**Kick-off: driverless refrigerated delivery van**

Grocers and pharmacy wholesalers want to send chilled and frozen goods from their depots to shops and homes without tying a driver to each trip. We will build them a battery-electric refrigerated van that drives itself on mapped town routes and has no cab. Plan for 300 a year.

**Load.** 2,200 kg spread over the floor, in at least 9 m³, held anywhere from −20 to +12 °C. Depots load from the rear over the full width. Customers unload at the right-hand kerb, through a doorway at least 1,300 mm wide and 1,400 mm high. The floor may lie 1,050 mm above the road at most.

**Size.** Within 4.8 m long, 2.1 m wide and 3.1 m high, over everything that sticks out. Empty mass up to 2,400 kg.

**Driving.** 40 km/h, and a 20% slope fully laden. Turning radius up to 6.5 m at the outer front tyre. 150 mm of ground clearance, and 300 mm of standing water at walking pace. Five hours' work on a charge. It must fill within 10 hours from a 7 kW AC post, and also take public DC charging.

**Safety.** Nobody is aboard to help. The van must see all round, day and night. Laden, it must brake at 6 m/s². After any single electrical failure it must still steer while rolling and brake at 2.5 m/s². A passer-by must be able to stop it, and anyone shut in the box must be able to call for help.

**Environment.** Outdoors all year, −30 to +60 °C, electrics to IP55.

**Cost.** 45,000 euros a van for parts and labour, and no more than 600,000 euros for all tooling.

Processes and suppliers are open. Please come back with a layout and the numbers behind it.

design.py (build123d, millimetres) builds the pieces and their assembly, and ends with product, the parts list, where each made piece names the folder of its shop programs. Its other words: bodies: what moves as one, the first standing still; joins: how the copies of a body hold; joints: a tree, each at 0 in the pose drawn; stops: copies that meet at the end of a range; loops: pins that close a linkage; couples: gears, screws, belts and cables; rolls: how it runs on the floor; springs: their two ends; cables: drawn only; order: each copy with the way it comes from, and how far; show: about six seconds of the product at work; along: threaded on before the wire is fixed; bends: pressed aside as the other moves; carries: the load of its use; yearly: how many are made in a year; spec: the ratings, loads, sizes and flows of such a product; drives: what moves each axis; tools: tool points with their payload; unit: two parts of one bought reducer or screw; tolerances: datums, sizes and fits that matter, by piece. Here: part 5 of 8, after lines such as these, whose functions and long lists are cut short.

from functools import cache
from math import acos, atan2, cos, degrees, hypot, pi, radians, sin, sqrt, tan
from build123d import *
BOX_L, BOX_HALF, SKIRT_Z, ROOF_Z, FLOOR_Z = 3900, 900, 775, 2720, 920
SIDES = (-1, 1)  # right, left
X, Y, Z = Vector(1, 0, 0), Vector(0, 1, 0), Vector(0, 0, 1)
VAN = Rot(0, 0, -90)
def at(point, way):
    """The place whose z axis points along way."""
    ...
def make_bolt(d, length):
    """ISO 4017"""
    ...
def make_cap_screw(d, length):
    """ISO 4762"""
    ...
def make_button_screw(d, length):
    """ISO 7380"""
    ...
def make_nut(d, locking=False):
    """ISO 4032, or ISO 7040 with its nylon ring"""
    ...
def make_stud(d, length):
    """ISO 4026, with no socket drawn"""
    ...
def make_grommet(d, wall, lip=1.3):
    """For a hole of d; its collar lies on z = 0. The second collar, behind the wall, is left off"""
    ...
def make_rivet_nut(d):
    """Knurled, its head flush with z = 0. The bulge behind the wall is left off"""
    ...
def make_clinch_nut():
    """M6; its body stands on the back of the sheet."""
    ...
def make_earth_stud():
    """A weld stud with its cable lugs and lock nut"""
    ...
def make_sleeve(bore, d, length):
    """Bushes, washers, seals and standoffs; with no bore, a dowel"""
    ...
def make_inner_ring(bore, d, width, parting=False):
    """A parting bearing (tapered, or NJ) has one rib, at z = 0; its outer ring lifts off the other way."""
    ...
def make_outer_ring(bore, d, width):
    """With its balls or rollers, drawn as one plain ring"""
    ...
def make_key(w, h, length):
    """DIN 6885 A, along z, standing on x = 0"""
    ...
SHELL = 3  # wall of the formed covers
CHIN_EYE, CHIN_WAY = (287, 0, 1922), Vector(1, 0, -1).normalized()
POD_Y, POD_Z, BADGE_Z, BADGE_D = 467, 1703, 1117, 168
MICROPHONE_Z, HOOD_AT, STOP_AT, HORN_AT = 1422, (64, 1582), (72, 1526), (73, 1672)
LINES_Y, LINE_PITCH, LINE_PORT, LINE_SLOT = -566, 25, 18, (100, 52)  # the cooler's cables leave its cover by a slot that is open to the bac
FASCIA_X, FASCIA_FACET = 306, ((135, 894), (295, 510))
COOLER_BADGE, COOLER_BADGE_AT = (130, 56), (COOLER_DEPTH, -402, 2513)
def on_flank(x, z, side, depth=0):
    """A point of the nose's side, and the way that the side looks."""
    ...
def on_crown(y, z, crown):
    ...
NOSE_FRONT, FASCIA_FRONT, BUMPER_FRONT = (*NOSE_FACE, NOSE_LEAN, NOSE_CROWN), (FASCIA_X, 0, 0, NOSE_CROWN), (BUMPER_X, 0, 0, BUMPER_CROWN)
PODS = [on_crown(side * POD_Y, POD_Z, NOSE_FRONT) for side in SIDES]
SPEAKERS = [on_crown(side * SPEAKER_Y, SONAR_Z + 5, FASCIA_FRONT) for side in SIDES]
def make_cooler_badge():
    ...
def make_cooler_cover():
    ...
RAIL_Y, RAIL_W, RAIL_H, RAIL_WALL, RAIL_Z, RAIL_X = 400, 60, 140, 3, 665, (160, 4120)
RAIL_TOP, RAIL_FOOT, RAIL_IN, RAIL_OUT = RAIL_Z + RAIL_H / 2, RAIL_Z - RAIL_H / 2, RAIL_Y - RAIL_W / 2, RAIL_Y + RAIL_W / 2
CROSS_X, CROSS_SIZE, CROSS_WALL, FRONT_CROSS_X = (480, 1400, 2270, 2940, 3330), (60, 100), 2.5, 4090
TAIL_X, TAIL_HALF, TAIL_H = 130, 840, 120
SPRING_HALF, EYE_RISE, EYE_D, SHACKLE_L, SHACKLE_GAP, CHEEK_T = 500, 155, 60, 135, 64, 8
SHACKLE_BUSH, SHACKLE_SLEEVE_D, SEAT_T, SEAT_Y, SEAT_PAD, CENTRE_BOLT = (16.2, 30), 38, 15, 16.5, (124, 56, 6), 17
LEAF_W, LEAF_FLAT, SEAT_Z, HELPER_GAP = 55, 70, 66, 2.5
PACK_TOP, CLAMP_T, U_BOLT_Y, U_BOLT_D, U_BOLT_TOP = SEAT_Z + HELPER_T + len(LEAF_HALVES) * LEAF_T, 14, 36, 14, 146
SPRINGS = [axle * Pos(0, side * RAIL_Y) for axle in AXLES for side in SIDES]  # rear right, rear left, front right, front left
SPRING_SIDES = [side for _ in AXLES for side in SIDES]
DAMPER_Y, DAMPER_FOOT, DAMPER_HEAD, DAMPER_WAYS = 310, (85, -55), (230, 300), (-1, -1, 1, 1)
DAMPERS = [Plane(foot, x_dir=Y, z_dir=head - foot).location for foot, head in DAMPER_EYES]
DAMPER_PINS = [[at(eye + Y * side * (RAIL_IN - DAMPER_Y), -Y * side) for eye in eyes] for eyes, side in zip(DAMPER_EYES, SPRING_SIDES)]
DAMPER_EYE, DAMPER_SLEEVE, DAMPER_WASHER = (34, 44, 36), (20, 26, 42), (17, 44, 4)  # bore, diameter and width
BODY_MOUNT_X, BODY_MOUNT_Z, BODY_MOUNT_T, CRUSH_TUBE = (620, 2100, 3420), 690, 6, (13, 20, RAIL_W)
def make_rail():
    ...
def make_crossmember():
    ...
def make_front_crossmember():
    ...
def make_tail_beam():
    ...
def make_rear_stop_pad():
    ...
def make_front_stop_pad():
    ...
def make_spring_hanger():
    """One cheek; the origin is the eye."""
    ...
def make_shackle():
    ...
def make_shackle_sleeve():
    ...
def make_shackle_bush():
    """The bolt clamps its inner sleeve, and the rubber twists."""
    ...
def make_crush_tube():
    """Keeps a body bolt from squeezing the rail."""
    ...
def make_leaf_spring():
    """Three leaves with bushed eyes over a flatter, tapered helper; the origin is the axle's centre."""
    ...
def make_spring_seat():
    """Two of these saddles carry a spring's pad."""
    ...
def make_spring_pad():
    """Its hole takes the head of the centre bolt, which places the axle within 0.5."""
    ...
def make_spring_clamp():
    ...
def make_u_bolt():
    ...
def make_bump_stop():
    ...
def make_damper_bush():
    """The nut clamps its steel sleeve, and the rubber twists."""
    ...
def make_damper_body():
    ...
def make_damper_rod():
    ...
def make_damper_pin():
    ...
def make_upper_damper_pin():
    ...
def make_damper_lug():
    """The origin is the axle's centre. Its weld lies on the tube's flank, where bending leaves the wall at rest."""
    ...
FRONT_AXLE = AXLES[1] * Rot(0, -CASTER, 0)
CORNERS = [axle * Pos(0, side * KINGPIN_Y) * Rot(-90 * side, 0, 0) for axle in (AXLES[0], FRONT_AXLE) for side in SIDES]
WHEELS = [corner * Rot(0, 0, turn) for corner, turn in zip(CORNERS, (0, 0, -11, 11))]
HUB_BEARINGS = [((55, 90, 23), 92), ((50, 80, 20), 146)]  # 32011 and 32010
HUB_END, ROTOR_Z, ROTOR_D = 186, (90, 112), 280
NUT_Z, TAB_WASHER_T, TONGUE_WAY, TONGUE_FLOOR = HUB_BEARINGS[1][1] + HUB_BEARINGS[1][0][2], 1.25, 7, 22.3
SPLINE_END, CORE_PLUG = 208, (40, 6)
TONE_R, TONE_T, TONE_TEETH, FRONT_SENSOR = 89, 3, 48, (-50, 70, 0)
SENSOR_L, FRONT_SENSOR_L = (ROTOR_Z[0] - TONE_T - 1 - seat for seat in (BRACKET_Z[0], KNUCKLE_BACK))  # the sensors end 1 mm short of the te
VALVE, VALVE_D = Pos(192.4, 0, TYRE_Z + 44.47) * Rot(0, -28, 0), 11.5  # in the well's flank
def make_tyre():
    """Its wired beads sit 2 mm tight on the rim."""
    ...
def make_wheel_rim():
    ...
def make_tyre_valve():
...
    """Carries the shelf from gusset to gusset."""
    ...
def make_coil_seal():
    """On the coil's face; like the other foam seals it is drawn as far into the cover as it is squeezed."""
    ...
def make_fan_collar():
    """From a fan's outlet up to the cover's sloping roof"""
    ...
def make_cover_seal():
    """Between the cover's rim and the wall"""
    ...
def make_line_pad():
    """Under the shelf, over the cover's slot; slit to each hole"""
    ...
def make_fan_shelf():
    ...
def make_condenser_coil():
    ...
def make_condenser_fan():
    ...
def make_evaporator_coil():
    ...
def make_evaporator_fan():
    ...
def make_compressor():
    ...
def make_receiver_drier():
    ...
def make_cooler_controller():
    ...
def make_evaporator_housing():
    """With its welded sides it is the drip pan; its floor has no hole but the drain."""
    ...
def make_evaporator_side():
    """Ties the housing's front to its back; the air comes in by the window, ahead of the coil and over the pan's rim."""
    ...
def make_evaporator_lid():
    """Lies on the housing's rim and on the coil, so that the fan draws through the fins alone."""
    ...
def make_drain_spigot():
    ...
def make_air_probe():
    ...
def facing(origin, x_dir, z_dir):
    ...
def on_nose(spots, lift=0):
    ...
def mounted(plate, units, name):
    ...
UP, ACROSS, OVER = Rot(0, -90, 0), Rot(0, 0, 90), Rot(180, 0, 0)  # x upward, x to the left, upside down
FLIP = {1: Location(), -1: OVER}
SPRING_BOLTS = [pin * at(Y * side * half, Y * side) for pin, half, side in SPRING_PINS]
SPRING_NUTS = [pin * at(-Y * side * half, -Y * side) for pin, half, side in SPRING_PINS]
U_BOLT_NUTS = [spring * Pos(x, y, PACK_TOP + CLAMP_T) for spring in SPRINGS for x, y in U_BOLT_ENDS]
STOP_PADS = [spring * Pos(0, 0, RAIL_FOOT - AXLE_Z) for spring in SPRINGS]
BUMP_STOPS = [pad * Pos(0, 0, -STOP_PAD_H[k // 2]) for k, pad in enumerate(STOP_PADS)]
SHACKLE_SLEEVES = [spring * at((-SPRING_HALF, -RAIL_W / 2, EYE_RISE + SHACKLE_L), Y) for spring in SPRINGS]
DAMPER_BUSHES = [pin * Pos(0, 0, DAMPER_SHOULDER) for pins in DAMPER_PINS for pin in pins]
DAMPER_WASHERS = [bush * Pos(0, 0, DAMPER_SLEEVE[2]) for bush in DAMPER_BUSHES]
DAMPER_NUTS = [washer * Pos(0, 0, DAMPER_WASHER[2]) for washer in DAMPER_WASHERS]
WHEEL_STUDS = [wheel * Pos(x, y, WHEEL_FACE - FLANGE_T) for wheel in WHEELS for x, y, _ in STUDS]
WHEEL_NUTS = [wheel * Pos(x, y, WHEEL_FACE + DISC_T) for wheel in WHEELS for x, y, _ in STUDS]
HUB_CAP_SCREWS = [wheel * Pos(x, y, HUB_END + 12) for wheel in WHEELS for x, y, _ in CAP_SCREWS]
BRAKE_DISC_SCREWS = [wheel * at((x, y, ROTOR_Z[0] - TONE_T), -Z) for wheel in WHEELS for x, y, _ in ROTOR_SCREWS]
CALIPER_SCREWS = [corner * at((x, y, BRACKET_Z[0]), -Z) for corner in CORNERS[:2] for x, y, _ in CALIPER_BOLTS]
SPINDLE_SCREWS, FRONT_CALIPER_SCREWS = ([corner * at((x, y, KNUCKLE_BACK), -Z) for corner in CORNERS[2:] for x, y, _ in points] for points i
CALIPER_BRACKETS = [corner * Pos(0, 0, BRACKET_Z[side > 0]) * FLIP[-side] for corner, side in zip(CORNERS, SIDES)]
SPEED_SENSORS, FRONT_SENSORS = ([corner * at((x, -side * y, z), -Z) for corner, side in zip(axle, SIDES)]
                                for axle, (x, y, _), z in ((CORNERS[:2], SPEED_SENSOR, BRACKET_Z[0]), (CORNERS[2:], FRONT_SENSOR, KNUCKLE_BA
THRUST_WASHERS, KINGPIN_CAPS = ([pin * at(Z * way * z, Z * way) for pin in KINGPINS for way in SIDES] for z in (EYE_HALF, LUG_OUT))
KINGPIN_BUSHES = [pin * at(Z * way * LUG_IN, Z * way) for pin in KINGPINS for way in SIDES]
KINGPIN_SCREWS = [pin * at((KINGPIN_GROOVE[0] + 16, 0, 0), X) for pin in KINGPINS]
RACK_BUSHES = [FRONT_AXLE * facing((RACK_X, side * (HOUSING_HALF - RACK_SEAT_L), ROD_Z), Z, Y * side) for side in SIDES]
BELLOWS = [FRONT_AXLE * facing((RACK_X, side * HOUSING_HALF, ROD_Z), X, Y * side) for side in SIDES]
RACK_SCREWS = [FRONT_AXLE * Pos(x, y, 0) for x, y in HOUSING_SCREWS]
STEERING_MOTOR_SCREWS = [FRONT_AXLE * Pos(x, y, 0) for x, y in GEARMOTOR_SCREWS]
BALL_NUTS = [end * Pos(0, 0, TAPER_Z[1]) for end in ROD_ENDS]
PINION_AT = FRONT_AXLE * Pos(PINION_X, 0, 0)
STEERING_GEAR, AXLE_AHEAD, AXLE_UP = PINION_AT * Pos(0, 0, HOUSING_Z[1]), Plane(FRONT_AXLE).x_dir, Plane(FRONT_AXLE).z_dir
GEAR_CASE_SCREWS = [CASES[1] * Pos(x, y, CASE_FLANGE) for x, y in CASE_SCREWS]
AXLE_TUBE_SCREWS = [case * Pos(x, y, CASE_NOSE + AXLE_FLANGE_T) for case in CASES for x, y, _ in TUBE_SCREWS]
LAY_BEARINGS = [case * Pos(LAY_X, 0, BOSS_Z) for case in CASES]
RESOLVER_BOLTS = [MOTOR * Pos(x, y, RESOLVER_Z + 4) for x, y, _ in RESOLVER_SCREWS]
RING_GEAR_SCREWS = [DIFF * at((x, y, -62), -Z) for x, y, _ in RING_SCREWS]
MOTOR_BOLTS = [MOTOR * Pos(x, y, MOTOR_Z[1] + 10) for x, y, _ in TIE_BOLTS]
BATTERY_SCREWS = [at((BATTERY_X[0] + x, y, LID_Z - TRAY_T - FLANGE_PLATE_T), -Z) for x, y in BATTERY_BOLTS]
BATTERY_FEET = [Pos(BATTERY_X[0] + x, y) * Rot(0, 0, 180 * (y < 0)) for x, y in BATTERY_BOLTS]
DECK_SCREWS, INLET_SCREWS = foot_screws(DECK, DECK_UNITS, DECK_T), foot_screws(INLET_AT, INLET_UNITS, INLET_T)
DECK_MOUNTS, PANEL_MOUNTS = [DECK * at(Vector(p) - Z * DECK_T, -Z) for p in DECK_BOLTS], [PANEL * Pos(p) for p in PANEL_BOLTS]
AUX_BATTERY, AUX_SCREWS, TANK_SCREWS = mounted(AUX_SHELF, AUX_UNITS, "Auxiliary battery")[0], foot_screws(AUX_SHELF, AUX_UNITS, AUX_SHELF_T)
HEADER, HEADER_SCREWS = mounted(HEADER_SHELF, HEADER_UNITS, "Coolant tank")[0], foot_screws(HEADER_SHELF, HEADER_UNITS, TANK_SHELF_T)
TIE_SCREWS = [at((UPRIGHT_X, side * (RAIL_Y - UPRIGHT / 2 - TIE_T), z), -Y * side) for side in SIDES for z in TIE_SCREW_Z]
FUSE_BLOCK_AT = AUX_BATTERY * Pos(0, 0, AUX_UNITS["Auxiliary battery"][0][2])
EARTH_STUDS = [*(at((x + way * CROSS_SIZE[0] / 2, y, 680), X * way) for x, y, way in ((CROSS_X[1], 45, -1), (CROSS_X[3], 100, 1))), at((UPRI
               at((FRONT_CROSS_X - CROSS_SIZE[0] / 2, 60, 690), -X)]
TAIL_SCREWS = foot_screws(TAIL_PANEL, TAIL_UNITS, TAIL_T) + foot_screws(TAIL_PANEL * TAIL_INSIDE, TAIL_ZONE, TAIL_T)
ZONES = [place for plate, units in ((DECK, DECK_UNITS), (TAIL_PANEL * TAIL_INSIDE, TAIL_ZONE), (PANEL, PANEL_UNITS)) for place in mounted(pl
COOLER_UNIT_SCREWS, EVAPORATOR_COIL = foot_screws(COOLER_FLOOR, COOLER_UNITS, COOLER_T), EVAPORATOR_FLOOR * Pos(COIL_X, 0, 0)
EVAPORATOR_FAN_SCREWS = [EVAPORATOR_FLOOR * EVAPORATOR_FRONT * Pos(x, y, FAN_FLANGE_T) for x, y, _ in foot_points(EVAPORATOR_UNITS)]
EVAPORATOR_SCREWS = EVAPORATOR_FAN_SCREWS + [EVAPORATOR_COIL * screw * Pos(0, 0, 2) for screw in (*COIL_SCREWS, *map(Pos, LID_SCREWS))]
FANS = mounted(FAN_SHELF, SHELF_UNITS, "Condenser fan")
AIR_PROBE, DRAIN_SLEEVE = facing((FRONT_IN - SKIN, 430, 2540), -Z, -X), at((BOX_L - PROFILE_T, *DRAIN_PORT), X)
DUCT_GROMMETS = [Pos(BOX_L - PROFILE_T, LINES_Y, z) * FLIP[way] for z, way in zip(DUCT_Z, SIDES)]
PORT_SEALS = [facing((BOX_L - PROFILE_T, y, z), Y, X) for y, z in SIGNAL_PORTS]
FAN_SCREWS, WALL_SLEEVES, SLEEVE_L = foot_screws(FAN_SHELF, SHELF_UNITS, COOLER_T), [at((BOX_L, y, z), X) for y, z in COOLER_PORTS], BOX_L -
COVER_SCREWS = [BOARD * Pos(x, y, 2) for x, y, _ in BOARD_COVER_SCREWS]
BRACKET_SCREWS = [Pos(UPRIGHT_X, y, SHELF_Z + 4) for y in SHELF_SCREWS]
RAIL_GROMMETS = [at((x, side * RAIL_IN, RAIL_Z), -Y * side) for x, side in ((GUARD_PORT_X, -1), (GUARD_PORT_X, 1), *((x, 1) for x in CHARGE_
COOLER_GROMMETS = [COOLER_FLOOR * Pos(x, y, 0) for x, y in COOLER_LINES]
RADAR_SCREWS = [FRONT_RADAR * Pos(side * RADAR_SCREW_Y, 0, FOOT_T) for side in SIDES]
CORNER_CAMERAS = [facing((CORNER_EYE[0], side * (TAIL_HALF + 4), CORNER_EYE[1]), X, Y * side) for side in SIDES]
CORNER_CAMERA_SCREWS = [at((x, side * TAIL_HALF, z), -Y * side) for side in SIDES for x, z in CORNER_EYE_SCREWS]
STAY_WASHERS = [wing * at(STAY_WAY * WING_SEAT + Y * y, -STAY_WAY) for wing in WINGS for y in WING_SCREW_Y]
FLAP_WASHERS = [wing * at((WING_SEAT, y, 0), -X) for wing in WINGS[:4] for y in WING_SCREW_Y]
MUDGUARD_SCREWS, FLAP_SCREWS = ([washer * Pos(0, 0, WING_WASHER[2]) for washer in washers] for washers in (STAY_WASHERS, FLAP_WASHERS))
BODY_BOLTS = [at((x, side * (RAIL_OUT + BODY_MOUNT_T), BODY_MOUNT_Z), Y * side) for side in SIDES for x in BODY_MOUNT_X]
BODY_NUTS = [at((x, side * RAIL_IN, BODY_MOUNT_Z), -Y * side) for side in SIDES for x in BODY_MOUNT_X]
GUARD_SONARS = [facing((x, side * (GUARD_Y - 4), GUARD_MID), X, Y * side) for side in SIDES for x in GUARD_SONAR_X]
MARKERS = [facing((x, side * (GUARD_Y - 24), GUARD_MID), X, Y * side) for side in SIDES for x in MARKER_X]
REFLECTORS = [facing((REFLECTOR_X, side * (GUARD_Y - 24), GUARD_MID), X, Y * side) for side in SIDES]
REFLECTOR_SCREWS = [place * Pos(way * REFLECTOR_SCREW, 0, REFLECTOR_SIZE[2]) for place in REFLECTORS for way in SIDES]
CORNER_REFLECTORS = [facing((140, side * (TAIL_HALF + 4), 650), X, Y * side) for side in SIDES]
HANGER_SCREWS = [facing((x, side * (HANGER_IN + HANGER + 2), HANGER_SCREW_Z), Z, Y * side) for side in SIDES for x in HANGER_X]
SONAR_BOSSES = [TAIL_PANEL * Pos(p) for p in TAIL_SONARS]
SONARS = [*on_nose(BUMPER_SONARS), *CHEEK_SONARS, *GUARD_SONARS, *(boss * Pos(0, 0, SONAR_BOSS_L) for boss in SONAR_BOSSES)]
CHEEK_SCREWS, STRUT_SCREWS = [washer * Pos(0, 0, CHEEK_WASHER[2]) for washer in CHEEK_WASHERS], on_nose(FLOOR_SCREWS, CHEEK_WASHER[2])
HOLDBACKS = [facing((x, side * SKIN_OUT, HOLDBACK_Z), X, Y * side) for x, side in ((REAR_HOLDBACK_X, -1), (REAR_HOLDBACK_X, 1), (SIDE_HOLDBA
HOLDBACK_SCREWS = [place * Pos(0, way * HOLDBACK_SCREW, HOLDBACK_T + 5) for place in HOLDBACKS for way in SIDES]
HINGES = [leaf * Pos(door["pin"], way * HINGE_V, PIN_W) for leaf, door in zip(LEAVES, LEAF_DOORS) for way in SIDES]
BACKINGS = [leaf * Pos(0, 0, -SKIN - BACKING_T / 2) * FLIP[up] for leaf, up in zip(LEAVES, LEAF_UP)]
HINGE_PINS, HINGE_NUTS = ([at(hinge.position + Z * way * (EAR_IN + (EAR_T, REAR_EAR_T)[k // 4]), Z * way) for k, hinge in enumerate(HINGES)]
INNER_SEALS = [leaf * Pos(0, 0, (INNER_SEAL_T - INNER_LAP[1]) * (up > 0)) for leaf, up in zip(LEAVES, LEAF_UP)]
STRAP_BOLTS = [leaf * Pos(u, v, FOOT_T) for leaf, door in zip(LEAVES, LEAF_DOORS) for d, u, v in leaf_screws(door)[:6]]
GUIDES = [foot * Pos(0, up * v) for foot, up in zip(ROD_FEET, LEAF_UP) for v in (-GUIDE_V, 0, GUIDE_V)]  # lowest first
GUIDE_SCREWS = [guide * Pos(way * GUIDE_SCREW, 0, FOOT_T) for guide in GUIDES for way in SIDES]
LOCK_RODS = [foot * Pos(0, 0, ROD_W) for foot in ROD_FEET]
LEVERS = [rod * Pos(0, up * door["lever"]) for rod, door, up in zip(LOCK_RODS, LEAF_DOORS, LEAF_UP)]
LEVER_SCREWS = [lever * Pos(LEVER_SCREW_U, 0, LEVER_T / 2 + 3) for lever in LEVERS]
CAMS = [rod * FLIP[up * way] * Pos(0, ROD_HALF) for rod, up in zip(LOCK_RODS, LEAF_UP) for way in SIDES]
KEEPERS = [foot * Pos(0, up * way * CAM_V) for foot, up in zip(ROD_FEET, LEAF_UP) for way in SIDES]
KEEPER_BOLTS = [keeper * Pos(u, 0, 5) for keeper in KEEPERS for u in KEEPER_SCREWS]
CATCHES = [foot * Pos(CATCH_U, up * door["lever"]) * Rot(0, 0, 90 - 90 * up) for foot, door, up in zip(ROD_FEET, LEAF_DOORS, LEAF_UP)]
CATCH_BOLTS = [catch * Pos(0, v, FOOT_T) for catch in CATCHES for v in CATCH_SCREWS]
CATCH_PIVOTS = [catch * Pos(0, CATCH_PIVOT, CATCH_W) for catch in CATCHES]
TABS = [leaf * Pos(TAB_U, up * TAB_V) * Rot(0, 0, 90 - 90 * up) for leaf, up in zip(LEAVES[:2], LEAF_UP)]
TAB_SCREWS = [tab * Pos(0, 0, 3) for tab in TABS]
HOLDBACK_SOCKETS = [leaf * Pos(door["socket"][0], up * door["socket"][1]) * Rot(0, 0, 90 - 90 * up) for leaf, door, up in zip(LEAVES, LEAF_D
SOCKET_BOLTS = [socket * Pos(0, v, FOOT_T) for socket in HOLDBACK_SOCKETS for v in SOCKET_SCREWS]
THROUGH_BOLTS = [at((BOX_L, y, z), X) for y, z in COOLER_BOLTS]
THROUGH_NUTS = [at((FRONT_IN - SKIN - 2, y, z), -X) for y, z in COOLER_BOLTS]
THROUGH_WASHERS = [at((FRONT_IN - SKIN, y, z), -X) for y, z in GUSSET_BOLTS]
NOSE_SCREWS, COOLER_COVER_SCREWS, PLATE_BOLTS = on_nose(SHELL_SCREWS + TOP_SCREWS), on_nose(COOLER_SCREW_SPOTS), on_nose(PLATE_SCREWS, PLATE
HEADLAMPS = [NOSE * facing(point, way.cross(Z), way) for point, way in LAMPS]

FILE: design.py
LAMP_RINGS = [lamp * Pos(way * LAMP_U, 0, LAMP_T - 4) for lamp in HEADLAMPS for way in SIDES]
CAMERA_PODS = [NOSE * facing(point, way.cross(Z) * side, way) for (point, way), side in zip(PODS, SIDES)]
HOODS = [NOSE * facing(point, X - way * way.X, way) for point, way in (on_flank(*HOOD_AT, side) for side in SIDES)]
BEAK = NOSE * Pos(FASCIA_X, 0, BEAK_FOOT)
CAMERAS = [facing(eye.position, Z.cross(Plane(eye).z_dir), Plane(eye).z_dir)
           for eye in (NOSE * at(CHIN_EYE, CHIN_WAY), *(pod * POD_EYE for pod in CAMERA_PODS), *(hood * HOOD_EYE for hood in HOODS), BEAK * BEAK_EYE, TAIL_PANEL * Pos(TAIL_EYE))]
SOUNDERS = on_nose([on_flank(*HORN_AT, -1), *SPEAKERS])
*STOP_BUTTONS, MICROPHONE, BADGE_AT = on_nose([*(on_flank(*STOP_AT, side) for side in SIDES), on_crown(0, MICROPHONE_Z, NOSE_FRONT), on_crown(0, BADGE_Z, NOSE_FRONT)])
STOP_NUTS = [button * at(-Z * SHELL, -Z) for button in STOP_BUTTONS]
CARGO_CAMERA, CARGO_LAMP = at((3250, -500, WALL_TOP), -Z), Pos(2700, -200, WALL_TOP) * OVER
DOOR_SENSORS, ALARM_BUTTON = [Pos(x, y, WALL_TOP) * OVER for x, y in ((160, 0), (SIDE_DOOR_X, -740))], at((300, CORE_IN - SKIN, 1500), -Y)

# Thin walls carry no threads of their own: tubes get rivet nuts, sheets get clinch nuts.
RIVET_NUTS = [screw * Pos(0, 0, -t) for screws, t in ((RADAR_SCREWS, FOOT_T), (MUDGUARD_SCREWS, WING_R - WING_SEAT + WING_WASHER[2]), (BRACKET_SCREWS, 4), (PANEL_MOUNTS, PANEL_T), (TIE_SCREWS, TIE_T),
                                                       (HANGER_SCREWS, 2)) for screw in screws]
CLINCH_NUTS = [screw * at(-Z * t, -Z) for screws, t in ((NOSE_SCREWS, SHELL + 3), (COOLER_COVER_SCREWS, SHELL + COOLER_T), (COVER_SCREWS, 2 + PANEL_T),
                                                         (STRUT_SCREWS, CHEEK_WASHER[2] + SHELL + STRUT_T), (REFLECTOR_SCREWS, REFLECTOR_SIZE[2] + 2), (EVAPORATOR_FAN_SCREWS, FAN_FLANGE_T + 2)) for screw in screws]
KEEPER_NUTS = [screw * at(-Z * (5 + PROFILE_T), -Z) for screw in KEEPER_BOLTS]  # hardened stainless clinch nuts, as the door frames are too hard for plain ones

if __name__ == "__main__":
    once = cache(lambda make, *sizes: make(*sizes))  # each piece is built one time

    def each(make, places, *sizes):
        return [VAN * place * once(make, *sizes) for place in places]

    assembly = Compound(children=[
        *each(make_rail, [Pos(0, side * RAIL_Y, RAIL_Z) for side in SIDES]),  # Rail
        *each(make_crossmember, [Pos(x, -RAIL_IN, RAIL_Z) * ACROSS for x in CROSS_X]),  # Crossmember
        VAN * Pos(FRONT_CROSS_X, -RAIL_IN, RAIL_Z) * ACROSS * make_front_crossmember(),  # Front crossmember-1
        VAN * Pos(TAIL_X, -TAIL_HALF, RAIL_TOP - TAIL_H / 2) * ACROSS * make_tail_beam(),  # Tail beam-1
        VAN * DECK * make_power_deck(),  # Power deck-1
        *each(make_deck_pad, [DECK * Pos(p) for p in DECK_BOLTS]),  # Deck pad
        *each(make_button_screw, DECK_MOUNTS, 6, 10),  # Deck mounting screw, thread lock
        *each(make_earth_stud, EARTH_STUDS),  # Earth stud
        *each(make_rivet_nut, RIVET_NUTS, 6),  # Rivet nut
        *each(make_clinch_nut, CLINCH_NUTS),  # Clinch nut
        *each(make_clinch_nut, KEEPER_NUTS),  # Keeper nut
        *each(make_spring_hanger, [spring * Pos(SPRING_HALF, y, EYE_RISE) * Rot(90, 0, 0) for spring in SPRINGS for y in (-RAIL_W / 2, RAIL_W / 2 + CHEEK_T)]),  # Spring hanger
        *each(make_shackle_sleeve, SHACKLE_SLEEVES),  # Shackle sleeve
        *each(make_shackle_bush, SHACKLE_SLEEVES),  # Shackle bush
        *each(make_crush_tube, [at((x, side * RAIL_Y - RAIL_W / 2, BODY_MOUNT_Z), Y) for side in SIDES for x in BODY_MOUNT_X]),  # Crush tube
        *each(make_grommet, RAIL_GROMMETS, 25, RAIL_W),  # Rail grommet
        *each(make_shackle, [spring * Pos(-SPRING_HALF, y, EYE_RISE + SHACKLE_L / 2) * Rot(90, 0, 0) for spring in SPRINGS for y in (-SHACKLE_GAP / 2, SHACKLE_GAP / 2 + CHEEK_T)]),  # Shackle
        *each(make_bolt, SPRING_BOLTS, 16, 110),  # Spring bolt
        *each(make_nut, SPRING_NUTS, 16, True),  # Spring nut
        *each(make_leaf_spring, SPRINGS),  # Leaf spring
        *each(make_spring_seat, [spring * Pos(0, way * SEAT_Y) for spring in SPRINGS for way in SIDES]),  # Spring seat
        *each(make_spring_pad, [spring * Pos(0, 0, SEAT_Z) for spring in SPRINGS]),  # Spring pad
        *each(make_spring_clamp, [spring * Pos(0, 0, PACK_TOP) for spring in SPRINGS]),  # Spring clamp
        *each(make_u_bolt, [spring * Pos(0, way * U_BOLT_Y) for spring in SPRINGS for way in SIDES]),  # U-bolt
        *each(make_nut, U_BOLT_NUTS, 14, True),  # U-bolt nut
        *each(make_rear_stop_pad, STOP_PADS[:2]),  # Rear stop pad
        *each(make_front_stop_pad, STOP_PADS[2:]),  # Front stop pad
        *each(make_bump_stop, BUMP_STOPS),  # Bump stop
        *each(make_rivet_nut, [stop * OVER for stop in BUMP_STOPS], 8),  # Bump stop nut
        *each(make_damper_body, DAMPERS),  # Damper body
        *each(make_damper_rod, DAMPERS),  # Damper rod
        *each(make_damper_pin, [lower for lower, upper in DAMPER_PINS]),  # Damper pin
        *each(make_upper_damper_pin, [upper for lower, upper in DAMPER_PINS]),  # Upper damper pin
        *each(make_damper_bush, DAMPER_BUSHES),  # Damper bush
        *each(make_sleeve, DAMPER_WASHERS, *DAMPER_WASHER),  # Damper washer
        *each(make_nut, DAMPER_NUTS, 16, True),  # Damper nut
        *each(make_damper_lug, [spring * Pos(0, side * (DAMPER_Y + 32 - RAIL_Y) + way * 6) * Rot(0, 0, 90 - 90 * way) * Rot(90, 0, 0) for spring, side, way in zip(SPRINGS, SPRING_SIDES, DAMPER_WAYS)]),  # Damper lug
        *each(make_tyre, WHEELS),  # Tyre
        *each(make_wheel_rim, WHEELS),  # Wheel rim
        *each(make_tyre_valve, [wheel * VALVE for wheel in WHEELS]),  # Tyre valve
        *each(make_wheel_disc, WHEELS),  # Wheel disc
        *each(make_wheel_stud, WHEEL_STUDS),  # Wheel stud
        *each(make_wheel_nut, WHEEL_NUTS),  # Wheel nut
        *each(make_hub, WHEELS),  # Hub
        *each(make_hub_cap, WHEELS[2:]),  # Hub cap
        *each(make_drive_flange, WHEELS[:2]),  # Drive flange
        *each(make_core_plug, [wheel * Pos(0, 0, SPLINE_END) for wheel in WHEELS[:2]]),  # Core plug
        *each(make_cap_screw, HUB_CAP_SCREWS, 10, 30),  # Hub cap screw, thread lock
        *each(make_brake_disc, [wheel * Pos(0, 0, ROTOR_Z[0]) for wheel in WHEELS]),  # Brake disc
        *each(make_tone_ring, [wheel * Pos(0, 0, ROTOR_Z[0] - TONE_T) for wheel in WHEELS]),  # Tone ring
        *each(make_cap_screw, BRAKE_DISC_SCREWS, 10, 40),  # Brake disc screw, thread lock
        *each(make_sleeve, [corner * Pos(0, 0, 81) for corner in CORNERS], 68, 90, 10),  # Hub seal
        *each(make_inner_ring, [corner * Pos(0, 0, HUB_BEARINGS[0][1]) for corner in CORNERS], *HUB_BEARINGS[0][0], True),  # Inner hub bearing cone
        *each(make_outer_ring, [corner * Pos(0, 0, HUB_BEARINGS[0][1]) for corner in CORNERS], *HUB_BEARINGS[0][0]),  # Inner hub bearing cup
        *each(make_inner_ring, [corner * Pos(0, 0, NUT_Z) * OVER for corner in CORNERS], *HUB_BEARINGS[1][0], True),  # Outer hub bearing cone
        *each(make_outer_ring, [corner * Pos(0, 0, HUB_BEARINGS[1][1]) for corner in CORNERS], *HUB_BEARINGS[1][0]),  # Outer hub bearing cup
        *each(make_spindle, CORNERS[:2]),  # Spindle
        *each(make_front_spindle, CORNERS[2:]),  # Front spindle
        *each(make_cap_screw, SPINDLE_SCREWS, 14, 35),  # Spindle screw, thread lock
        *each(make_tab_washer, [corner * Pos(0, 0, NUT_Z) for corner in CORNERS]),  # Tab washer
        *each(make_spindle_nut, [corner * Pos(0, 0, NUT_Z + TAB_WASHER_T) for corner in CORNERS]),  # Spindle nut
        *each(make_caliper_bracket, CALIPER_BRACKETS),  # Caliper bracket
        *each(make_rear_caliper, CORNERS[:2]),  # Rear brake caliper
        *each(make_front_caliper, CORNERS[2:]),  # Front brake caliper
        *each(make_bolt, CALIPER_SCREWS, 14, 25),  # Caliper bolt, thread lock
        *each(make_cap_screw, FRONT_CALIPER_SCREWS, 14, 40),  # Front caliper screw, thread lock
        *each(make_speed_sensor, SPEED_SENSORS, SENSOR_L),  # Wheel speed sensor
        *each(make_speed_sensor, FRONT_SENSORS, FRONT_SENSOR_L),  # Front wheel speed sensor
        VAN * FRONT_AXLE * facing((0, 0, 0), Y, X) * make_axle_beam(),  # Axle beam-1
        *each(make_axle_eye, KNUCKLES),  # Axle eye
        VAN * KNUCKLES[0] * make_knuckle(),  # Knuckle-1
        VAN * KNUCKLES[1] * make_left_knuckle(),  # Left knuckle-1
        *each(make_kingpin, KINGPINS),  # Kingpin
        *each(make_sleeve, KINGPIN_BUSHES, 25.04, BUSH_D, 25),  # Kingpin bush
        *each(make_sleeve, THRUST_WASHERS, 25.2, THRUST_D, THRUST_T),  # Thrust washer
        *each(make_sleeve, THRUST_WASHERS, *KINGPIN_SEAL),  # Kingpin seal
        *each(make_kingpin_cap, KINGPIN_CAPS),  # Kingpin cap
        *each(make_stud, KINGPIN_SCREWS, 10, 16),  # Kingpin set screw, thread lock
        *each(make_rack_bracket, [FRONT_AXLE * Pos(0, y, HOUSING_Z[1]) for x, y in HOUSING_SCREWS[::2]]),  # Rack bracket
        VAN * FRONT_AXLE * make_rack_housing(),  # Rack housing-1
        *each(make_bolt, RACK_SCREWS, 10, 30),  # Rack housing bolt, thread lock
        *each(make_rack_bush, RACK_BUSHES),  # Rack bush
        *each(make_rack_bellows, BELLOWS),  # Rack bellows
        VAN * FRONT_AXLE * Pos(RACK_X, 0, ROD_Z) * make_rack(),  # Rack-1
        VAN * PINION_AT * make_steering_pinion(),  # Steering pinion-1
        VAN * PINION_AT * Pos(PINION_KEY_FLOOR, 0, PINION_KEY_Z) * make_key(*PINION_KEY),  # Pinion key-1
        VAN * PINION_AT * Pos(0, 0, PINION_BEARING_Z) * make_inner_ring(*PINION_BEARING),  # Pinion bearing inner-1
        VAN * PINION_AT * Pos(0, 0, PINION_BEARING_Z) * make_outer_ring(*PINION_BEARING),  # Pinion bearing outer-1
        VAN * STEERING_GEAR * make_steering_gearmotor(),  # Steering gearmotor-1
        VAN * STEERING_GEAR * Pos(0, 0, 1.9) * make_steering_output(),  # Steering gearmotor output-1
        *each(make_cap_screw, STEERING_MOTOR_SCREWS, 10, 30),  # Steering motor screw, thread lock
        *each(make_tie_rod, [facing(a, b - a, AXLE_UP) for a, b in zip(INNER_BALLS, OUTER_BALLS)]),  # Tie rod
        *each(make_inner_ball, [at(ball - Y * side * JOINT_L, Y * side) for ball, side in zip(INNER_BALLS, SIDES)]),  # Inner ball joint
        *each(make_outer_ball, ROD_ENDS),  # Outer ball joint
        *each(make_nut, BALL_NUTS, 16, True),  # Ball joint nut
        VAN * CASES[0] * make_right_gear_case(),  # Right gear case-1
        VAN * CASES[1] * make_left_gear_case(),  # Left gear case-1
        *each(make_sleeve, [CASES[0] * Pos(x, y, -12) for x, y in CASE_DOWELS], 0, 10, 24),  # Case dowel
        *each(make_cap_screw, GEAR_CASE_SCREWS, 10, 30),  # Gear case screw, thread lock
        VAN * CASES[0] * Pos(MOTOR_X, 0, CASE_FACE) * make_breather(),  # Breather-1
        *each(make_oil_plug, [case * Pos(OIL_PLUG) for case in CASES]),  # Oil plug
        *each(make_sleeve, [case * Pos(0, 0, DIFF_BEARING_Z + DIFF_BEARING[2]) for case in CASES], 77, 89.5, SHIM_T),  # Differential shim
        VAN * DIFF * make_differential_case(),  # Differential case-1
        *each(make_side_gear, SHAFTS),  # Differential side gear
        VAN * DIFF * make_ring_gear(),  # Ring gear-1
        *each(make_cap_screw, RING_GEAR_SCREWS, 12, 30),  # Ring gear screw, thread lock
        *each(make_inner_ring, [case * Pos(0, 0, DIFF_BEARING_Z) for case in CASES], *DIFF_BEARING, True),  # Differential bearing cone
        *each(make_outer_ring, [case * Pos(0, 0, DIFF_BEARING_Z) for case in CASES], *DIFF_BEARING),  # Differential bearing cup
        VAN * LAYSHAFT * make_layshaft(),  # Layshaft-1
        VAN * LAYSHAFT * make_lay_wheel(),  # Layshaft gear-1
        VAN * LAYSHAFT * Pos(LAY_KEY_FLOOR, 0, LAY_KEY_Z) * make_key(*LAY_KEY),  # Layshaft key-1
        *each(make_inner_ring, LAY_BEARINGS, *SHAFT_BEARING, True),  # Layshaft bearing inner
        *each(make_outer_ring, LAY_BEARINGS, *SHAFT_BEARING),  # Layshaft bearing outer
        VAN * MOTOR * Pos(0, 0, BOSS_Z) * make_inner_ring(*SHAFT_BEARING),  # Shaft bearing inner-1
        VAN * MOTOR * Pos(0, 0, BOSS_Z) * make_outer_ring(*SHAFT_BEARING),  # Shaft bearing outer-1
        *each(make_sleeve, [*(case * Pos(0, 0, 112) for case in CASES), MOTOR * Pos(0, 0, 79.5)], *SHAFT_SEAL),  # Shaft seal
        VAN * MOTOR * make_rotor_shaft(),  # Rotor shaft-1
        VAN * MOTOR * Pos(ROTOR_KEY_FLOOR, 0, ROTOR_KEY_Z) * make_key(*ROTOR_KEY),  # Rotor key-1
        VAN * MOTOR * Pos(0, 0, STACK_Z[0]) * make_motor_rotor(),  # Traction motor rotor-1
        VAN * MOTOR * Pos(0, 0, STACK_Z[1]) * make_rotor_spacer(),  # Rotor spacer-1
        VAN * MOTOR * make_motor_stator(),  # Traction motor stator-1
        VAN * MOTOR * make_motor_cover(),  # Motor cover-1
        VAN * MOTOR * Pos(0, 0, END_BEARING_Z) * make_inner_ring(*END_BEARING),  # Motor bearing inner-1
        VAN * MOTOR * Pos(0, 0, END_BEARING_Z) * make_outer_ring(*END_BEARING),  # Motor bearing outer-1
        VAN * MOTOR * Pos(0, 0, RESOLVER_Z) * make_resolver(),  # Resolver-1
        *each(make_button_screw, RESOLVER_BOLTS, 5, 12),  # Resolver screw, thread lock
        VAN * MOTOR * Pos(0, 0, END_BEARING_Z + END_BEARING[2]) * make_resolver_rotor(),  # Resolver rotor-1
        VAN * MOTOR * Pos(0, 0, END_BEARING_Z + END_BEARING[2] + 16) * make_button_screw(8, 16),  # Shaft end screw, thread lock-1
        *each(make_bolt, MOTOR_BOLTS, 10, 240),  # Motor tie bolt, thread lock
        *each(make_axle_flange, [case * Pos(0, 0, CASE_NOSE) for case in CASES]),  # Axle flange
        *each(make_axle_tube, [case * Pos(0, 0, AXLE_TUBE_Z[0]) for case in CASES]),  # Axle tube
        *each(make_cap_screw, AXLE_TUBE_SCREWS, 12, 40),  # Axle flange screw, thread lock
        *each(make_half_shaft, SHAFTS),  # Half shaft
        VAN * Pos(BATTERY_X[0], 0, TRAY_Z) * make_battery_tray(),  # Battery tray-1
        VAN * Pos(BATTERY_X[0] + END_WALL_X[0], 0, TRAY_Z + TRAY_T) * make_battery_back(),  # Battery back wall-1
        VAN * Pos(BATTERY_X[0] + END_WALL_X[1], 0, TRAY_Z + TRAY_T) * make_battery_front(),  # Battery front wall-1
        VAN * Pos(BATTERY_X[0], 0, LID_Z) * make_battery_lid(),  # Battery lid-1
        VAN * Pos(BATTERY_X[0], 0, LID_Z) * make_lid_insulator(),  # Lid insulator-1
        *each(make_battery_heater, HEATERS),  # Battery heater
        VAN * DISCONNECT * make_service_disconnect(),  # Service disconnect-1
        *each(make_battery_module, MODULES),  # Battery module
        VAN * Pos(SWITCH_BOX_X, 0, TRAY_Z + TRAY_T) * make_battery_switchbox(),  # Battery switch box-1
        *each(make_battery_pad, [foot * Pos(0, 0, LID_Z + 2) for foot in BATTERY_FEET]),  # Battery pad
        *each(make_flange_plate, [foot * Pos(0, 0, LID_Z - TRAY_T - FLANGE_PLATE_T) for foot in BATTERY_FEET]),  # Flange plate
        *each(make_battery_rib, [Pos(BATTERY_X[0] + x, 5 - TRAY_HALF, TRAY_Z - RIB_SIZE[1] / 2) * ACROSS for x in RIB_X]),  # Battery rib
        VAN * at((BATTERY_X[0] + END_WALL_X[0], BATTERY_VENT[0], TRAY_Z + TRAY_T + BATTERY_VENT[1]), -X) * make_sonar(),  # Battery vent-1
        *each(make_bolt, BATTERY_SCREWS, 12, 25),  # Battery bolt, thread lock
        *each(make_inverter, mounted(DECK, DECK_UNITS, "Inverter")),  # Inverter
        *each(make_power_unit, mounted(DECK, DECK_UNITS, "Power unit")),  # Power unit
        VAN * AUX_SHELF * make_battery_shelf(),  # Battery shelf-1
        VAN * AUX_BATTERY * make_auxiliary_battery(),  # Auxiliary battery-1
        *each(make_button_screw, AUX_SCREWS + TANK_SCREWS + HEADER_SCREWS, 6, 12),  # Shelf screw, thread lock
        VAN * FUSE_BLOCK_AT * make_terminal_fuses(),  # Terminal fuse block-1
        *each(make_brake_unit, mounted(DECK, DECK_UNITS, "Brake unit")),  # Brake unit
        *each(make_coolant_pump, mounted(DECK, DECK_UNITS, "Coolant pump")),  # Coolant pump
        *each(make_zone_controller, ZONES),  # Zone controller

        *each(make_button_screw, DECK_SCREWS, 6, 12),  # Deck screw, thread lock
        VAN * INLET_AT * make_inlet_bracket(),  # Inlet bracket-1
        *each(make_inlet_gusset, [INLET_AT * Pos(x, 0) for x in (-INLET_HALF - INLET_T, INLET_HALF)]),  # Inlet gusset
        VAN * INLET_AT * make_charging_inlet(),  # Charging inlet-1
        *each(make_button_screw, INLET_SCREWS, 6, 12),  # Inlet screw, thread lock
        *each(make_mudguard_stay, STAYS),  # Mudguard stay
        *each(make_mudguard, WINGS),  # Mudguard
        *each(make_sleeve, STAY_WASHERS + FLAP_WASHERS, *WING_WASHER),  # Mudguard washer
        *each(make_button_screw, MUDGUARD_SCREWS, 6, 16),  # Mudguard screw, thread lock
        *each(make_mud_flap, [wing * Pos(WING_R, 0, 0) for wing in WINGS[:4]]),  # Mud flap
        *each(make_flap_strip, [wing * Pos(WING_R + FLAP_T, 0, 0) for wing in WINGS[:4]]),  # Flap strip
        *each(make_button_screw, FLAP_SCREWS, 6, 16),  # Flap screw, thread lock
        *each(make_tail_cheek, [Pos(0, y) for y in (-TAIL_PANEL_HALF - 3, TAIL_PANEL_HALF)]),  # Tail cheek
        *each(make_tail_hanger, [Pos(TAIL_X - 6, side * RAIL_Y, TAIL_PANEL_Z[1]) * UP for side in SIDES]),  # Tail hanger
        VAN * TAIL_PANEL * make_tail_panel(),  # Tail panel-1
        *each(make_tail_lamp, mounted(TAIL_PANEL, TAIL_UNITS, "Tail lamp")),  # Tail lamp
        *each(make_lidar, [SENSOR_WALL, *mounted(TAIL_PANEL, TAIL_UNITS, "Lidar")]),  # Lidar
        *each(make_rear_radar, mounted(TAIL_PANEL, TAIL_UNITS, "Rear radar")),  # Rear radar
        *each(make_button_screw, TAIL_SCREWS, 6, 12),  # Tail screw, thread lock
        *each(make_corner_plate, [Pos(0, y) for y in (-TAIL_HALF - 4, TAIL_HALF)]),  # Corner plate
        *each(make_corner_camera, CORNER_CAMERAS),  # Corner camera
        *each(make_corner_reflector, CORNER_REFLECTORS),  # Corner reflector
        *each(make_sonar_boss, SONAR_BOSSES),  # Sonar boss
        *each(make_button_screw, CORNER_CAMERA_SCREWS, 6, 12),  # Corner camera screw, thread lock
        *each(make_runner, [Pos(CORE_X[0], side * RAIL_Y, RAIL_TOP + RUNNER_H / 2) for side in SIDES]),  # Runner
        *each(make_bearer, [Pos(x, -CORE_OUT, SKIRT_Z + BEARER / 2) * ACROSS for x in (CORE_X[0] + BEARER / 2, *BEARER_X)]),  # Bearer
        *each(make_body_mount, [Pos(x, y, BODY_MOUNT_Z) * Rot(90, 0, 0) for y in (-RAIL_OUT, RAIL_OUT + BODY_MOUNT_T) for x in BODY_MOUNT_X]),  # Body mount
        *each(make_bolt, BODY_BOLTS, 12, 90),  # Body bolt
        *each(make_nut, BODY_NUTS, 12, True),  # Body nut
        *each(make_guard_hanger, [facing((x, side * (HANGER_IN + HANGER / 2), GUARD_Z[0]), Z, Y * side) for side in SIDES for x in HANGER_X]),  # Guard hanger
        *each(make_hanger_sleeve, HANGER_SCREWS),  # Hanger sleeve
        *each(make_button_screw, HANGER_SCREWS, 6, 16),  # Hanger screw, thread lock
        *each(make_guard_brace, [facing((x, side * HANGER_IN, BRACE_Z), Z - Y * side, -X * side) for side in SIDES for x in HANGER_X]),  # Guard brace
        *each(make_guard_bar, [Pos(GUARD_X[0] + GUARD_END, side * (GUARD_Y - GUARD_BAR[0] / 2), GUARD_MID + way * (GUARD_GAP + GUARD_BAR[1]) / 2) for side in SIDES for way in SIDES]),  # Guard bar
        *each(make_guard_end, [Pos(x, side * (GUARD_Y - GUARD_BAR[0] / 2), GUARD_Z[0]) * ACROSS * UP for side in SIDES for x in (GUARD_X[0] + GUARD_END / 2, GUARD_X[1] - GUARD_END / 2)]),  # Guard end
        *each(make_guard_web, [Pos(0, side * (GUARD_Y - 25), GUARD_MID) * Rot(90, 0, 0) for side in SIDES]),  # Guard web
        *each(make_sonar_plate, GUARD_SONARS),  # Sonar plate
        *each(make_side_marker, MARKERS),  # Side marker
        *each(make_side_reflector, REFLECTORS),  # Side reflector
        *each(make_button_screw, REFLECTOR_SCREWS, 6, 12),  # Reflector screw, nylon patch lock
        *each(make_sonar, SONARS),  # Ultrasonic sensor
        VAN * Pos(CORE_X[0], -CORE_OUT, FLOOR_FOOT) * make_floor_skin(),  # Floor skin-1
        *each(make_floor_joist, [Pos(x - JOIST_W / 2, -CORE_OUT, JOIST_Z[0]) for x in BEARER_X[:-1]]),  # Floor joist
        *each(make_floor_sill, [Pos(x, -CORE_OUT, JOIST_Z[0]) for x in (CORE_X[0], CORE_X[1] - SILL_W)]),  # Floor sill
        *each(make_floor_core, [Pos(x + JOIST_W / 2, -CORE_OUT, JOIST_Z[0]) for x in BEARER_X[:-1]]),  # Floor core
        VAN * Pos(CORE_X[0] + SILL_W, -CORE_OUT, JOIST_Z[0]) * make_rear_floor_core(),  # Rear floor core-1
        VAN * Pos(CORE_X[0], -CORE_OUT, JOIST_Z[1]) * make_floor_deck(),  # Floor deck-1
        VAN * Pos(CORE_X[0] + FLOOR_EDGE, FLOOR_EDGE - CORE_OUT, FLOOR_Z - TREAD_T) * make_tread_plate(),  # Tread plate-1
        *each(make_side_floor_edge, [Pos(CORE_X[0], y, FLOOR_Z - TREAD_T) for y in (-CORE_OUT, CORE_OUT - FLOOR_EDGE)]),  # Side floor edge
        *each(make_end_floor_edge, [Pos(x, FLOOR_EDGE - CORE_OUT, FLOOR_Z - TREAD_T) for x in (CORE_X[0], CORE_X[1] - FLOOR_EDGE)]),  # End floor edge
        *each(make_wall_post, [Pos(x, y, FLOOR_Z) for x, y in ((CORE_X[0], -CORE_OUT), (CORE_X[0], CORE_IN), (DOOR_X[0] - SKIN - POST_W, -CORE_OUT), (DOOR_X[1] + SKIN, -CORE_OUT))]),  # Wall post
        *each(make_left_wall_core, [Pos(CORE_X[0] + POST_W, CORE_IN, FLOOR_Z + k * WALL_H / 2) for k in range(2)]),  # Left wall core
        *each(make_right_wall_core, [Pos(CORE_X[0] + POST_W, -CORE_OUT, FLOOR_Z + k * WALL_H / 2) for k in range(2)]),  # Right wall core
        VAN * Pos(DOOR_X[1] + SKIN + POST_W, -CORE_OUT, FLOOR_Z) * make_corner_core(),  # Corner core-1
        VAN * Pos(DOOR_X[0] - SKIN, -CORE_OUT, DOOR_TOP + SKIN) * make_side_lintel(),  # Side lintel-1
        VAN * Pos(CORE_X[0], -CORE_IN, REAR_DOOR_TOP + SKIN) * make_rear_lintel(),  # Rear lintel-1
        *each(make_side_reveal, [Pos(x, -CORE_OUT, FLOOR_Z) for x in (DOOR_X[0] - SKIN, DOOR_X[1])]),  # Side reveal
        VAN * Pos(DOOR_X[0] - SKIN, -CORE_OUT, DOOR_TOP) * make_side_soffit(),  # Side soffit-1
        VAN * Pos(CORE_X[0], SKIN - CORE_IN, REAR_DOOR_TOP) * make_rear_soffit(),  # Rear soffit-1
        VAN * Pos(CORE_X[0] + CORE, SKIN - CORE_IN, REAR_DOOR_TOP + SKIN) * make_lintel_facing(),  # Lintel facing-1
        VAN * Pos(FRONT_IN, -CORE_IN, FLOOR_Z) * make_right_front_core(),  # Right front core-1
        VAN * Pos(FRONT_IN, 0, FLOOR_Z) * make_front_wall_core(),  # Front wall core-1
        VAN * Pos(FRONT_IN, -CORE_IN, BEAM_Z[0] + BEAM_H) * make_front_wall_strip(),  # Front wall strip-1
        VAN * Pos(FRONT_IN, 0, 0) * make_lower_cooler_beam(),  # Lower cooler beam-1
        VAN * Pos(FRONT_IN, 0, 0) * make_upper_cooler_beam(),  # Upper cooler beam-1
        VAN * Pos(CORE_X[1], 0, 0) * make_front_skin(),  # Front skin-1
        VAN * Pos(FRONT_IN - SKIN, 0, 0) * make_front_lining(),  # Front lining-1
        VAN * Pos(0, CORE_OUT) * make_left_skin(),  # Left skin-1
        VAN * Pos(0, -SKIN_OUT) * make_right_skin(),  # Right skin-1
        VAN * Pos(0, CORE_IN - SKIN) * make_left_lining(),  # Left lining-1
        VAN * Pos(0, -CORE_IN) * make_right_lining(),  # Right lining-1
        VAN * Pos(0, 0, WALL_TOP) * make_ceiling(),  # Ceiling-1
        *each(make_roof_core, [Pos(0, 0, ROOF_CORE_Z + CORE) * OVER, Pos(0, 0, ROOF_CORE_Z)]),  # Roof core
        VAN * Pos(0, 0, ROOF_CORE_Z + CORE) * make_roof_skin(),  # Roof skin-1
        *each(make_side_top_rail, [facing((BOX_L * (side < 0), side * BOX_HALF, ROOF_Z), X * side, -Z) for side in SIDES]),  # Side top rail
        *each(make_end_top_rail, [facing((BOX_L * (way > 0), way * BOX_HALF, ROOF_Z), -Y * way, -Z) for way in SIDES]),  # End top rail
        *each(make_front_corner, [facing((BOX_L, side * BOX_HALF, SKIRT_Z + POST_H * (side < 0)), Z * side, -Y * side) for side in SIDES]),  # Front corner profile
        *each(make_rear_corner, [Pos(0, side * BOX_HALF, SKIRT_Z + POST_H / 2) * FLIP[side] for side in SIDES]),  # Rear corner post
        *each(make_side_skirt, [Pos(CORNER_LEGS[0], y, SKIRT_Z) for y in (-BOX_HALF, SKIN_OUT)]),  # Bottom rail
        *each(make_corner_cap, [facing((23 - side * 68, side * (BOX_HALF + PROFILE_T), ROOF_Z + PROFILE_T), X * side, -Z) for side in SIDES]),  # Corner cap
        VAN * facing((0, BOX_HALF, ROOF_Z), -Y, -Z) * make_rear_visor(),  # Rear visor-1
        VAN * facing((DRIP_X[0], -SKIN_OUT, DRIP_Z), X, -Z) * make_drip_rail(),  # Drip rail-1
        *each(make_side_jamb, [Pos(x, -BOX_HALF, SKIRT_Z + SKIRT_H) for x in (DOOR_X[0] - JAMB_W, DOOR_X[1])]),  # Side jamb
        VAN * LEAVES[0] * make_side_head(),  # Side door head-1
        VAN * LEAVES[0] * make_side_sill(),  # Side door sill-1
        VAN * LEAVES[2] * make_rear_head(),  # Rear door head-1
        VAN * LEAVES[2] * make_rear_sill(),  # Rear door sill-1
        *each(make_rear_holdback_plate, HOLDBACKS[:2]),  # Rear holdback plate
        VAN * HOLDBACKS[2] * make_side_holdback_plate(),  # Side holdback plate-1
        *each(make_holdback, [place * Pos(0, 0, HOLDBACK_T) for place in HOLDBACKS]),  # Holdback
        *each(make_button_screw, HOLDBACK_SCREWS, 6, 12),  # Holdback screw, thread lock
        *each(make_antenna, [Pos(DOME_AT[0], side * DOME_AT[1], ROOF_Z - PROFILE_T) for side in SIDES]),  # Antenna dome
        VAN * Pos(*FAIRING_AT, ROOF_Z - PROFILE_T) * make_roof_fairing(),  # Roof fairing-1
        VAN * CARGO_CAMERA * make_cargo_camera(),  # Cargo camera-1
        VAN * CARGO_LAMP * make_cargo_lamp(),  # Cargo lamp-1
        *each(make_door_sensor, DOOR_SENSORS),  # Door sensor
        VAN * ALARM_BUTTON * make_alarm_button(),  # Alarm button-1
        VAN * LEAVES[0] * make_front_leaf_skin(),  # Front leaf skin-1
        VAN * LEAVES[1] * make_back_leaf_skin(),  # Back leaf skin-1
        *each(make_rear_leaf_skin, [LEAVES[2], LEAVES[3] * Pos(0, 0, -SKIN) * OVER]),  # Rear leaf skin
        *each(make_side_leaf_backing, BACKINGS[:2]),  # Side leaf backing
        *each(make_rear_leaf_backing, BACKINGS[2:]),  # Rear leaf backing
        *each(make_side_leaf_core, LEAVES[:2]),  # Side leaf core
        *each(make_rear_leaf_core, LEAVES[2:]),  # Rear leaf core
        *each(make_side_leaf_liner, LEAVES[:2]),  # Side leaf liner
        *each(make_rear_leaf_liner, LEAVES[2:]),  # Rear leaf liner
        *each(make_side_gasket, LEAVES[:2]),  # Side leaf gasket
        *each(make_rear_gasket, LEAVES[2:]),  # Rear leaf gasket
        *each(make_side_inner_seal, INNER_SEALS[:2]),  # Side leaf seal
        *each(make_rear_inner_seal, INNER_SEALS[2:]),  # Rear leaf seal
        *each(make_side_hinge_base, HINGES[:4]),  # Side hinge base
        *each(make_rear_hinge_ear, [hinge * Pos(0, way * (EAR_IN + REAR_EAR_T / 2)) for hinge in HINGES[4:] for way in SIDES]),  # Rear hinge ear
        *each(make_side_strap, HINGES[:4]),  # Side hinge strap
        *each(make_rear_strap, HINGES[4:]),  # Rear hinge strap
        *each(make_sleeve, [Pos(hinge.position - Z * KNUCKLE_HALF) for hinge in HINGES], 10.2, 14, 2 * KNUCKLE_HALF),  # Hinge bush
        *each(make_bolt, HINGE_PINS[:4], 10, 100),  # Side hinge pin
        *each(make_bolt, HINGE_PINS[4:], 10, 110),  # Rear hinge pin
        *each(make_nut, HINGE_NUTS, 10, True),  # Hinge nut
        *each(make_button_screw, STRAP_BOLTS, 8, 16),  # Strap screw, nylon patch lock
        *each(make_lock_rod, [Pos(rod.position - Z * ROD_HALF) for rod in LOCK_RODS]),  # Lock rod
        *each(make_lock_cam, CAMS),  # Lock cam
        *each(make_lock_lever, LEVERS),  # Lock lever
        *each(make_lever_bracket, LEVERS),  # Lever bracket
        *each(make_button_screw, LEVER_SCREWS, 6, 12),  # Lever screw, nylon patch lock
        *each(make_rod_guide, GUIDES),  # Rod guide
        *each(make_button_screw, GUIDE_SCREWS, 6, 16),  # Guide screw, nylon patch lock
        *each(make_keeper, KEEPERS),  # Cam keeper
        *each(make_button_screw, KEEPER_BOLTS, 6, 12),  # Keeper screw, thread lock
        *each(make_catch_base, CATCHES),  # Catch base
        *each(make_button_screw, CATCH_BOLTS, 6, 16),  # Catch screw, nylon patch lock
        *each(make_catch_finger, [pivot * Pos(0, 0, 0.2) for pivot in CATCH_PIVOTS]),  # Catch latch
        *each(make_catch_screw, CATCH_PIVOTS),  # Catch pivot, thread lock
        *each(make_door_tab, TABS),  # Door tab
        *each(make_button_screw, TAB_SCREWS, 6, 12),  # Tab screw, nylon patch lock
        *each(make_holdback_socket, HOLDBACK_SOCKETS),  # Holdback socket
        *each(make_button_screw, SOCKET_BOLTS, 6, 16),  # Socket screw, nylon patch lock
        VAN * COOLER_FLOOR * make_cooler_base(),  # Cooler base-1
        *each(make_grommet, COOLER_GROMMETS, LINE_PORT, COOLER_T),  # Cooler grommet
        VAN * WALL_SLEEVES[0] * make_grommet(PORT_D, SLEEVE_L, 3.8),  # Wall sleeve-1
        *each(make_grommet, WALL_SLEEVES[1:], PORT_D, SLEEVE_L, 5.8),  # Narrow wall sleeve
        VAN * DRAIN_SLEEVE * make_grommet(DRAIN_PORT_D, CORE + 2 * SKIN, 3.8),  # Drain sleeve-1
        *each(make_port_seal, PORT_SEALS),  # Port seal
        *each(make_duct_grommet, DUCT_GROMMETS),  # Duct grommet
        *each(make_cooler_gusset, [COOLER_FLOOR * Pos(0, y) for y in (-GUSSET_Y - COOLER_T, GUSSET_Y)]),  # Cooler gusset
        VAN * COOLER_FLOOR * Pos(SHELF_RIB[0], -GUSSET_Y) * make_cooler_rib(),  # Cooler rib-1
        VAN * FAN_SHELF * make_fan_shelf(),  # Fan shelf-1
        VAN * EVAPORATOR_FLOOR * make_evaporator_housing(),  # Evaporator housing-1
        *each(make_evaporator_side, [EVAPORATOR_FLOOR * Pos(0, y) for y in (-EVAPORATOR_SIZE[1] / 2, EVAPORATOR_SIZE[1] / 2 - 2)]),  # Evaporator side
        *each(make_bolt, THROUGH_BOLTS, 10, 110),  # Cooler bolt
        *each(make_sleeve, THROUGH_WASHERS, *COOLER_WASHER),  # Cooler washer
        *each(make_nut, THROUGH_NUTS, 10, True),  # Cooler nut
        *each(make_condenser_coil, mounted(COOLER_FLOOR, COOLER_UNITS, "Condenser coil")),  # Condenser coil
        VAN * COOLER_FLOOR * make_coil_seal(),  # Coil seal-1
        *each(make_condenser_fan, FANS),  # Condenser fan
        *each(make_fan_collar, [fan * Pos(0, 0, SHELF_UNITS["Condenser fan"][0][2]) for fan in FANS]),  # Fan collar
        VAN * COOLER_FLOOR * make_line_pad(),  # Cable pad-1
        VAN * NOSE * make_cover_seal(),  # Cooler cover seal-1
        *each(make_button_screw, FAN_SCREWS, 6, 12),  # Fan screw, thread lock
        *each(make_compressor, mounted(COOLER_FLOOR, COOLER_UNITS, "Compressor")),  # Compressor
        *each(make_receiver_drier, mounted(COOLER_FLOOR, COOLER_UNITS, "Receiver drier")),  # Receiver drier
        *each(make_cooler_controller, mounted(COOLER_FLOOR, COOLER_UNITS, "Cooler controller")),  # Cooler controller
        *each(make_button_screw, COOLER_UNIT_SCREWS, 6, 12),  # Cooler unit screw, thread lock
        VAN * EVAPORATOR_COIL * make_evaporator_coil(),  # Evaporator coil-1
        VAN * EVAPORATOR_FLOOR * make_evaporator_lid(),  # Evaporator lid-1
        VAN * EVAPORATOR_FLOOR * DRAIN * make_drain_spigot(),  # Drain spigot-1
        VAN * AIR_PROBE * make_air_probe(),  # Air probe-1
        VAN * EVAPORATOR_FLOOR * EVAPORATOR_FRONT * make_evaporator_fan(),  # Evaporator fan-1
        *each(make_button_screw, EVAPORATOR_SCREWS, 6, 12),  # Evaporator screw, thread lock
        VAN * NOSE * make_cooler_cover(),  # Cooler cover-1
        VAN * NOSE * facing(COOLER_BADGE_AT, Y, X) * make_cooler_badge(),  # Cooler badge-1
        *each(make_button_screw, COOLER_COVER_SCREWS, 6, 12),  # Cooler cover screw, nylon patch lock
